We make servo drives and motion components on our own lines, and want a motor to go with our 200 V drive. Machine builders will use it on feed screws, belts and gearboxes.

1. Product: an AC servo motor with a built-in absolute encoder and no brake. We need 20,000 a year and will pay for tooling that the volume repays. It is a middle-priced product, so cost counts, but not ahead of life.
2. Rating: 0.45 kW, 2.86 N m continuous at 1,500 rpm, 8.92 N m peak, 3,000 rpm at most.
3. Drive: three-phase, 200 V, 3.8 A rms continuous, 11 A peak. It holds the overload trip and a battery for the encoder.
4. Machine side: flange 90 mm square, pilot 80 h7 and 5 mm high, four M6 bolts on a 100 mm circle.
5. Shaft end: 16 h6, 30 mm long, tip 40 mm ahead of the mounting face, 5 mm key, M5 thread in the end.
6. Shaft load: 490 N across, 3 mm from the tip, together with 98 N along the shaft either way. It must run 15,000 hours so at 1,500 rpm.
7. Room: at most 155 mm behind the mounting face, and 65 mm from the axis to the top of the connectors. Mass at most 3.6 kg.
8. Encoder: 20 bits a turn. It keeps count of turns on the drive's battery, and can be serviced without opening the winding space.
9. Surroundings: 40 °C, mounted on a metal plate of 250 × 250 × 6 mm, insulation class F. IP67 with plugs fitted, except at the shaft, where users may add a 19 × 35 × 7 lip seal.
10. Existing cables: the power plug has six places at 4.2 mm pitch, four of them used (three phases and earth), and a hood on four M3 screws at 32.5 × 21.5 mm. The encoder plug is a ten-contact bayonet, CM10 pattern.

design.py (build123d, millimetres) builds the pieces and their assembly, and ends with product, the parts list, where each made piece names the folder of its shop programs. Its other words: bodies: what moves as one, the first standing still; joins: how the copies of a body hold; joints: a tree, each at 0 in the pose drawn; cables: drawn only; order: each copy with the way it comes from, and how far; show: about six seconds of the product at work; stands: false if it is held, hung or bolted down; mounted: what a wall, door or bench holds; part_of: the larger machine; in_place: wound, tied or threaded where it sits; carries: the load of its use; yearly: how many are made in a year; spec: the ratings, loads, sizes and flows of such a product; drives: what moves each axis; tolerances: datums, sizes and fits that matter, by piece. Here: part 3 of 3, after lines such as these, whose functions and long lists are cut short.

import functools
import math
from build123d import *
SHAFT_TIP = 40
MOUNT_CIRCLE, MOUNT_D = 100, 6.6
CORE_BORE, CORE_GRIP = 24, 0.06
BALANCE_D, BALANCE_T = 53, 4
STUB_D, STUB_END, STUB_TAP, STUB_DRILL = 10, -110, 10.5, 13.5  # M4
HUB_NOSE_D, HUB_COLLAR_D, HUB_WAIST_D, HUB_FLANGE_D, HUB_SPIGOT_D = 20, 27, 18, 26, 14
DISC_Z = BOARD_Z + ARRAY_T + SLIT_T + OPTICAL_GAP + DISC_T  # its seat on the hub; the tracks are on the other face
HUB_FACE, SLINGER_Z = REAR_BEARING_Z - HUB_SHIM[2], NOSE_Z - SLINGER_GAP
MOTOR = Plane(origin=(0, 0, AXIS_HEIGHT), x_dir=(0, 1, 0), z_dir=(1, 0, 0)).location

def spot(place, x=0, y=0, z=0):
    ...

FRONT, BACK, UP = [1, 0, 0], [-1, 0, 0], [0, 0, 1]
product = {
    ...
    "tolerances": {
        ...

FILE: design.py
        "Balance plate": {"general": "ISO 2768-mK", "datums": [[BALANCE_D / 2 - 5, 0, 0], [CORE_BORE / 2, 0, BALANCE_T / 2]], "features": [
            {"at": [CORE_BORE / 2, 0, BALANCE_T / 2], "size": "H7"}]},
        "Encoder hub": {"general": "ISO 2768-fH", "datums": [[HUB_NOSE_D / 2 - 1.5, 0, HUB_FACE], [STUB_D / 2, 0, HUB_FACE - 4]], "features": [
            {"at": [STUB_D / 2, 0, HUB_FACE - 4], "size": "H7", "ra": 0.8},
            {"at": [HUB_SPIGOT_D / 2, 0, DISC_Z - 3], "size": "h7", "position": 0.02},
            {"at": [HUB_FLANGE_D / 2 - 2, 0, DISC_Z], "place": 0.01, "ra": 0.8}]},  # turned with the datum face in one chucking, it runs true within 0.005
    },
    "show": [{"move": {"shaft": 90}, "seconds": 1}, {"move": {"shaft": -180}, "seconds": 1.5}, {"move": {"shaft": 1080}, "seconds": 2.5, "steady": True}, {"move": {"shaft": 720}, "seconds": 1}],
    "stands": False,
    "mounted": ["Front bracket-1"],
    "part_of": "machine axis with its servo drive",
    "carries": [{"on": ["Shaft-1"], "newtons": 490}, {"on": ["Shaft-1"], "newtons": 98, "way": BACK}],
    "spec": {
        "grams": 3200,
        "size": [179, 91, 104],
        "volts": 200,
        "watts": 450,
        "ip": 67,  # with both plugs fitted, and not at the shaft, whose seal seat is empty
        "rpm": 3000,
        "ambient": 40,
        "mates": [["Front bracket-1", f"PCD {MOUNT_CIRCLE}"], ["Shaft-1", "M5"]],
        "loads": [{"joint": "shaft", "newton_metres": 8.92}, {"on": "Shaft-1", "newtons": 490, "way": [0, 0, -1], "at": spot(MOTOR, z=SHAFT_TIP - 3)}],
    },
}
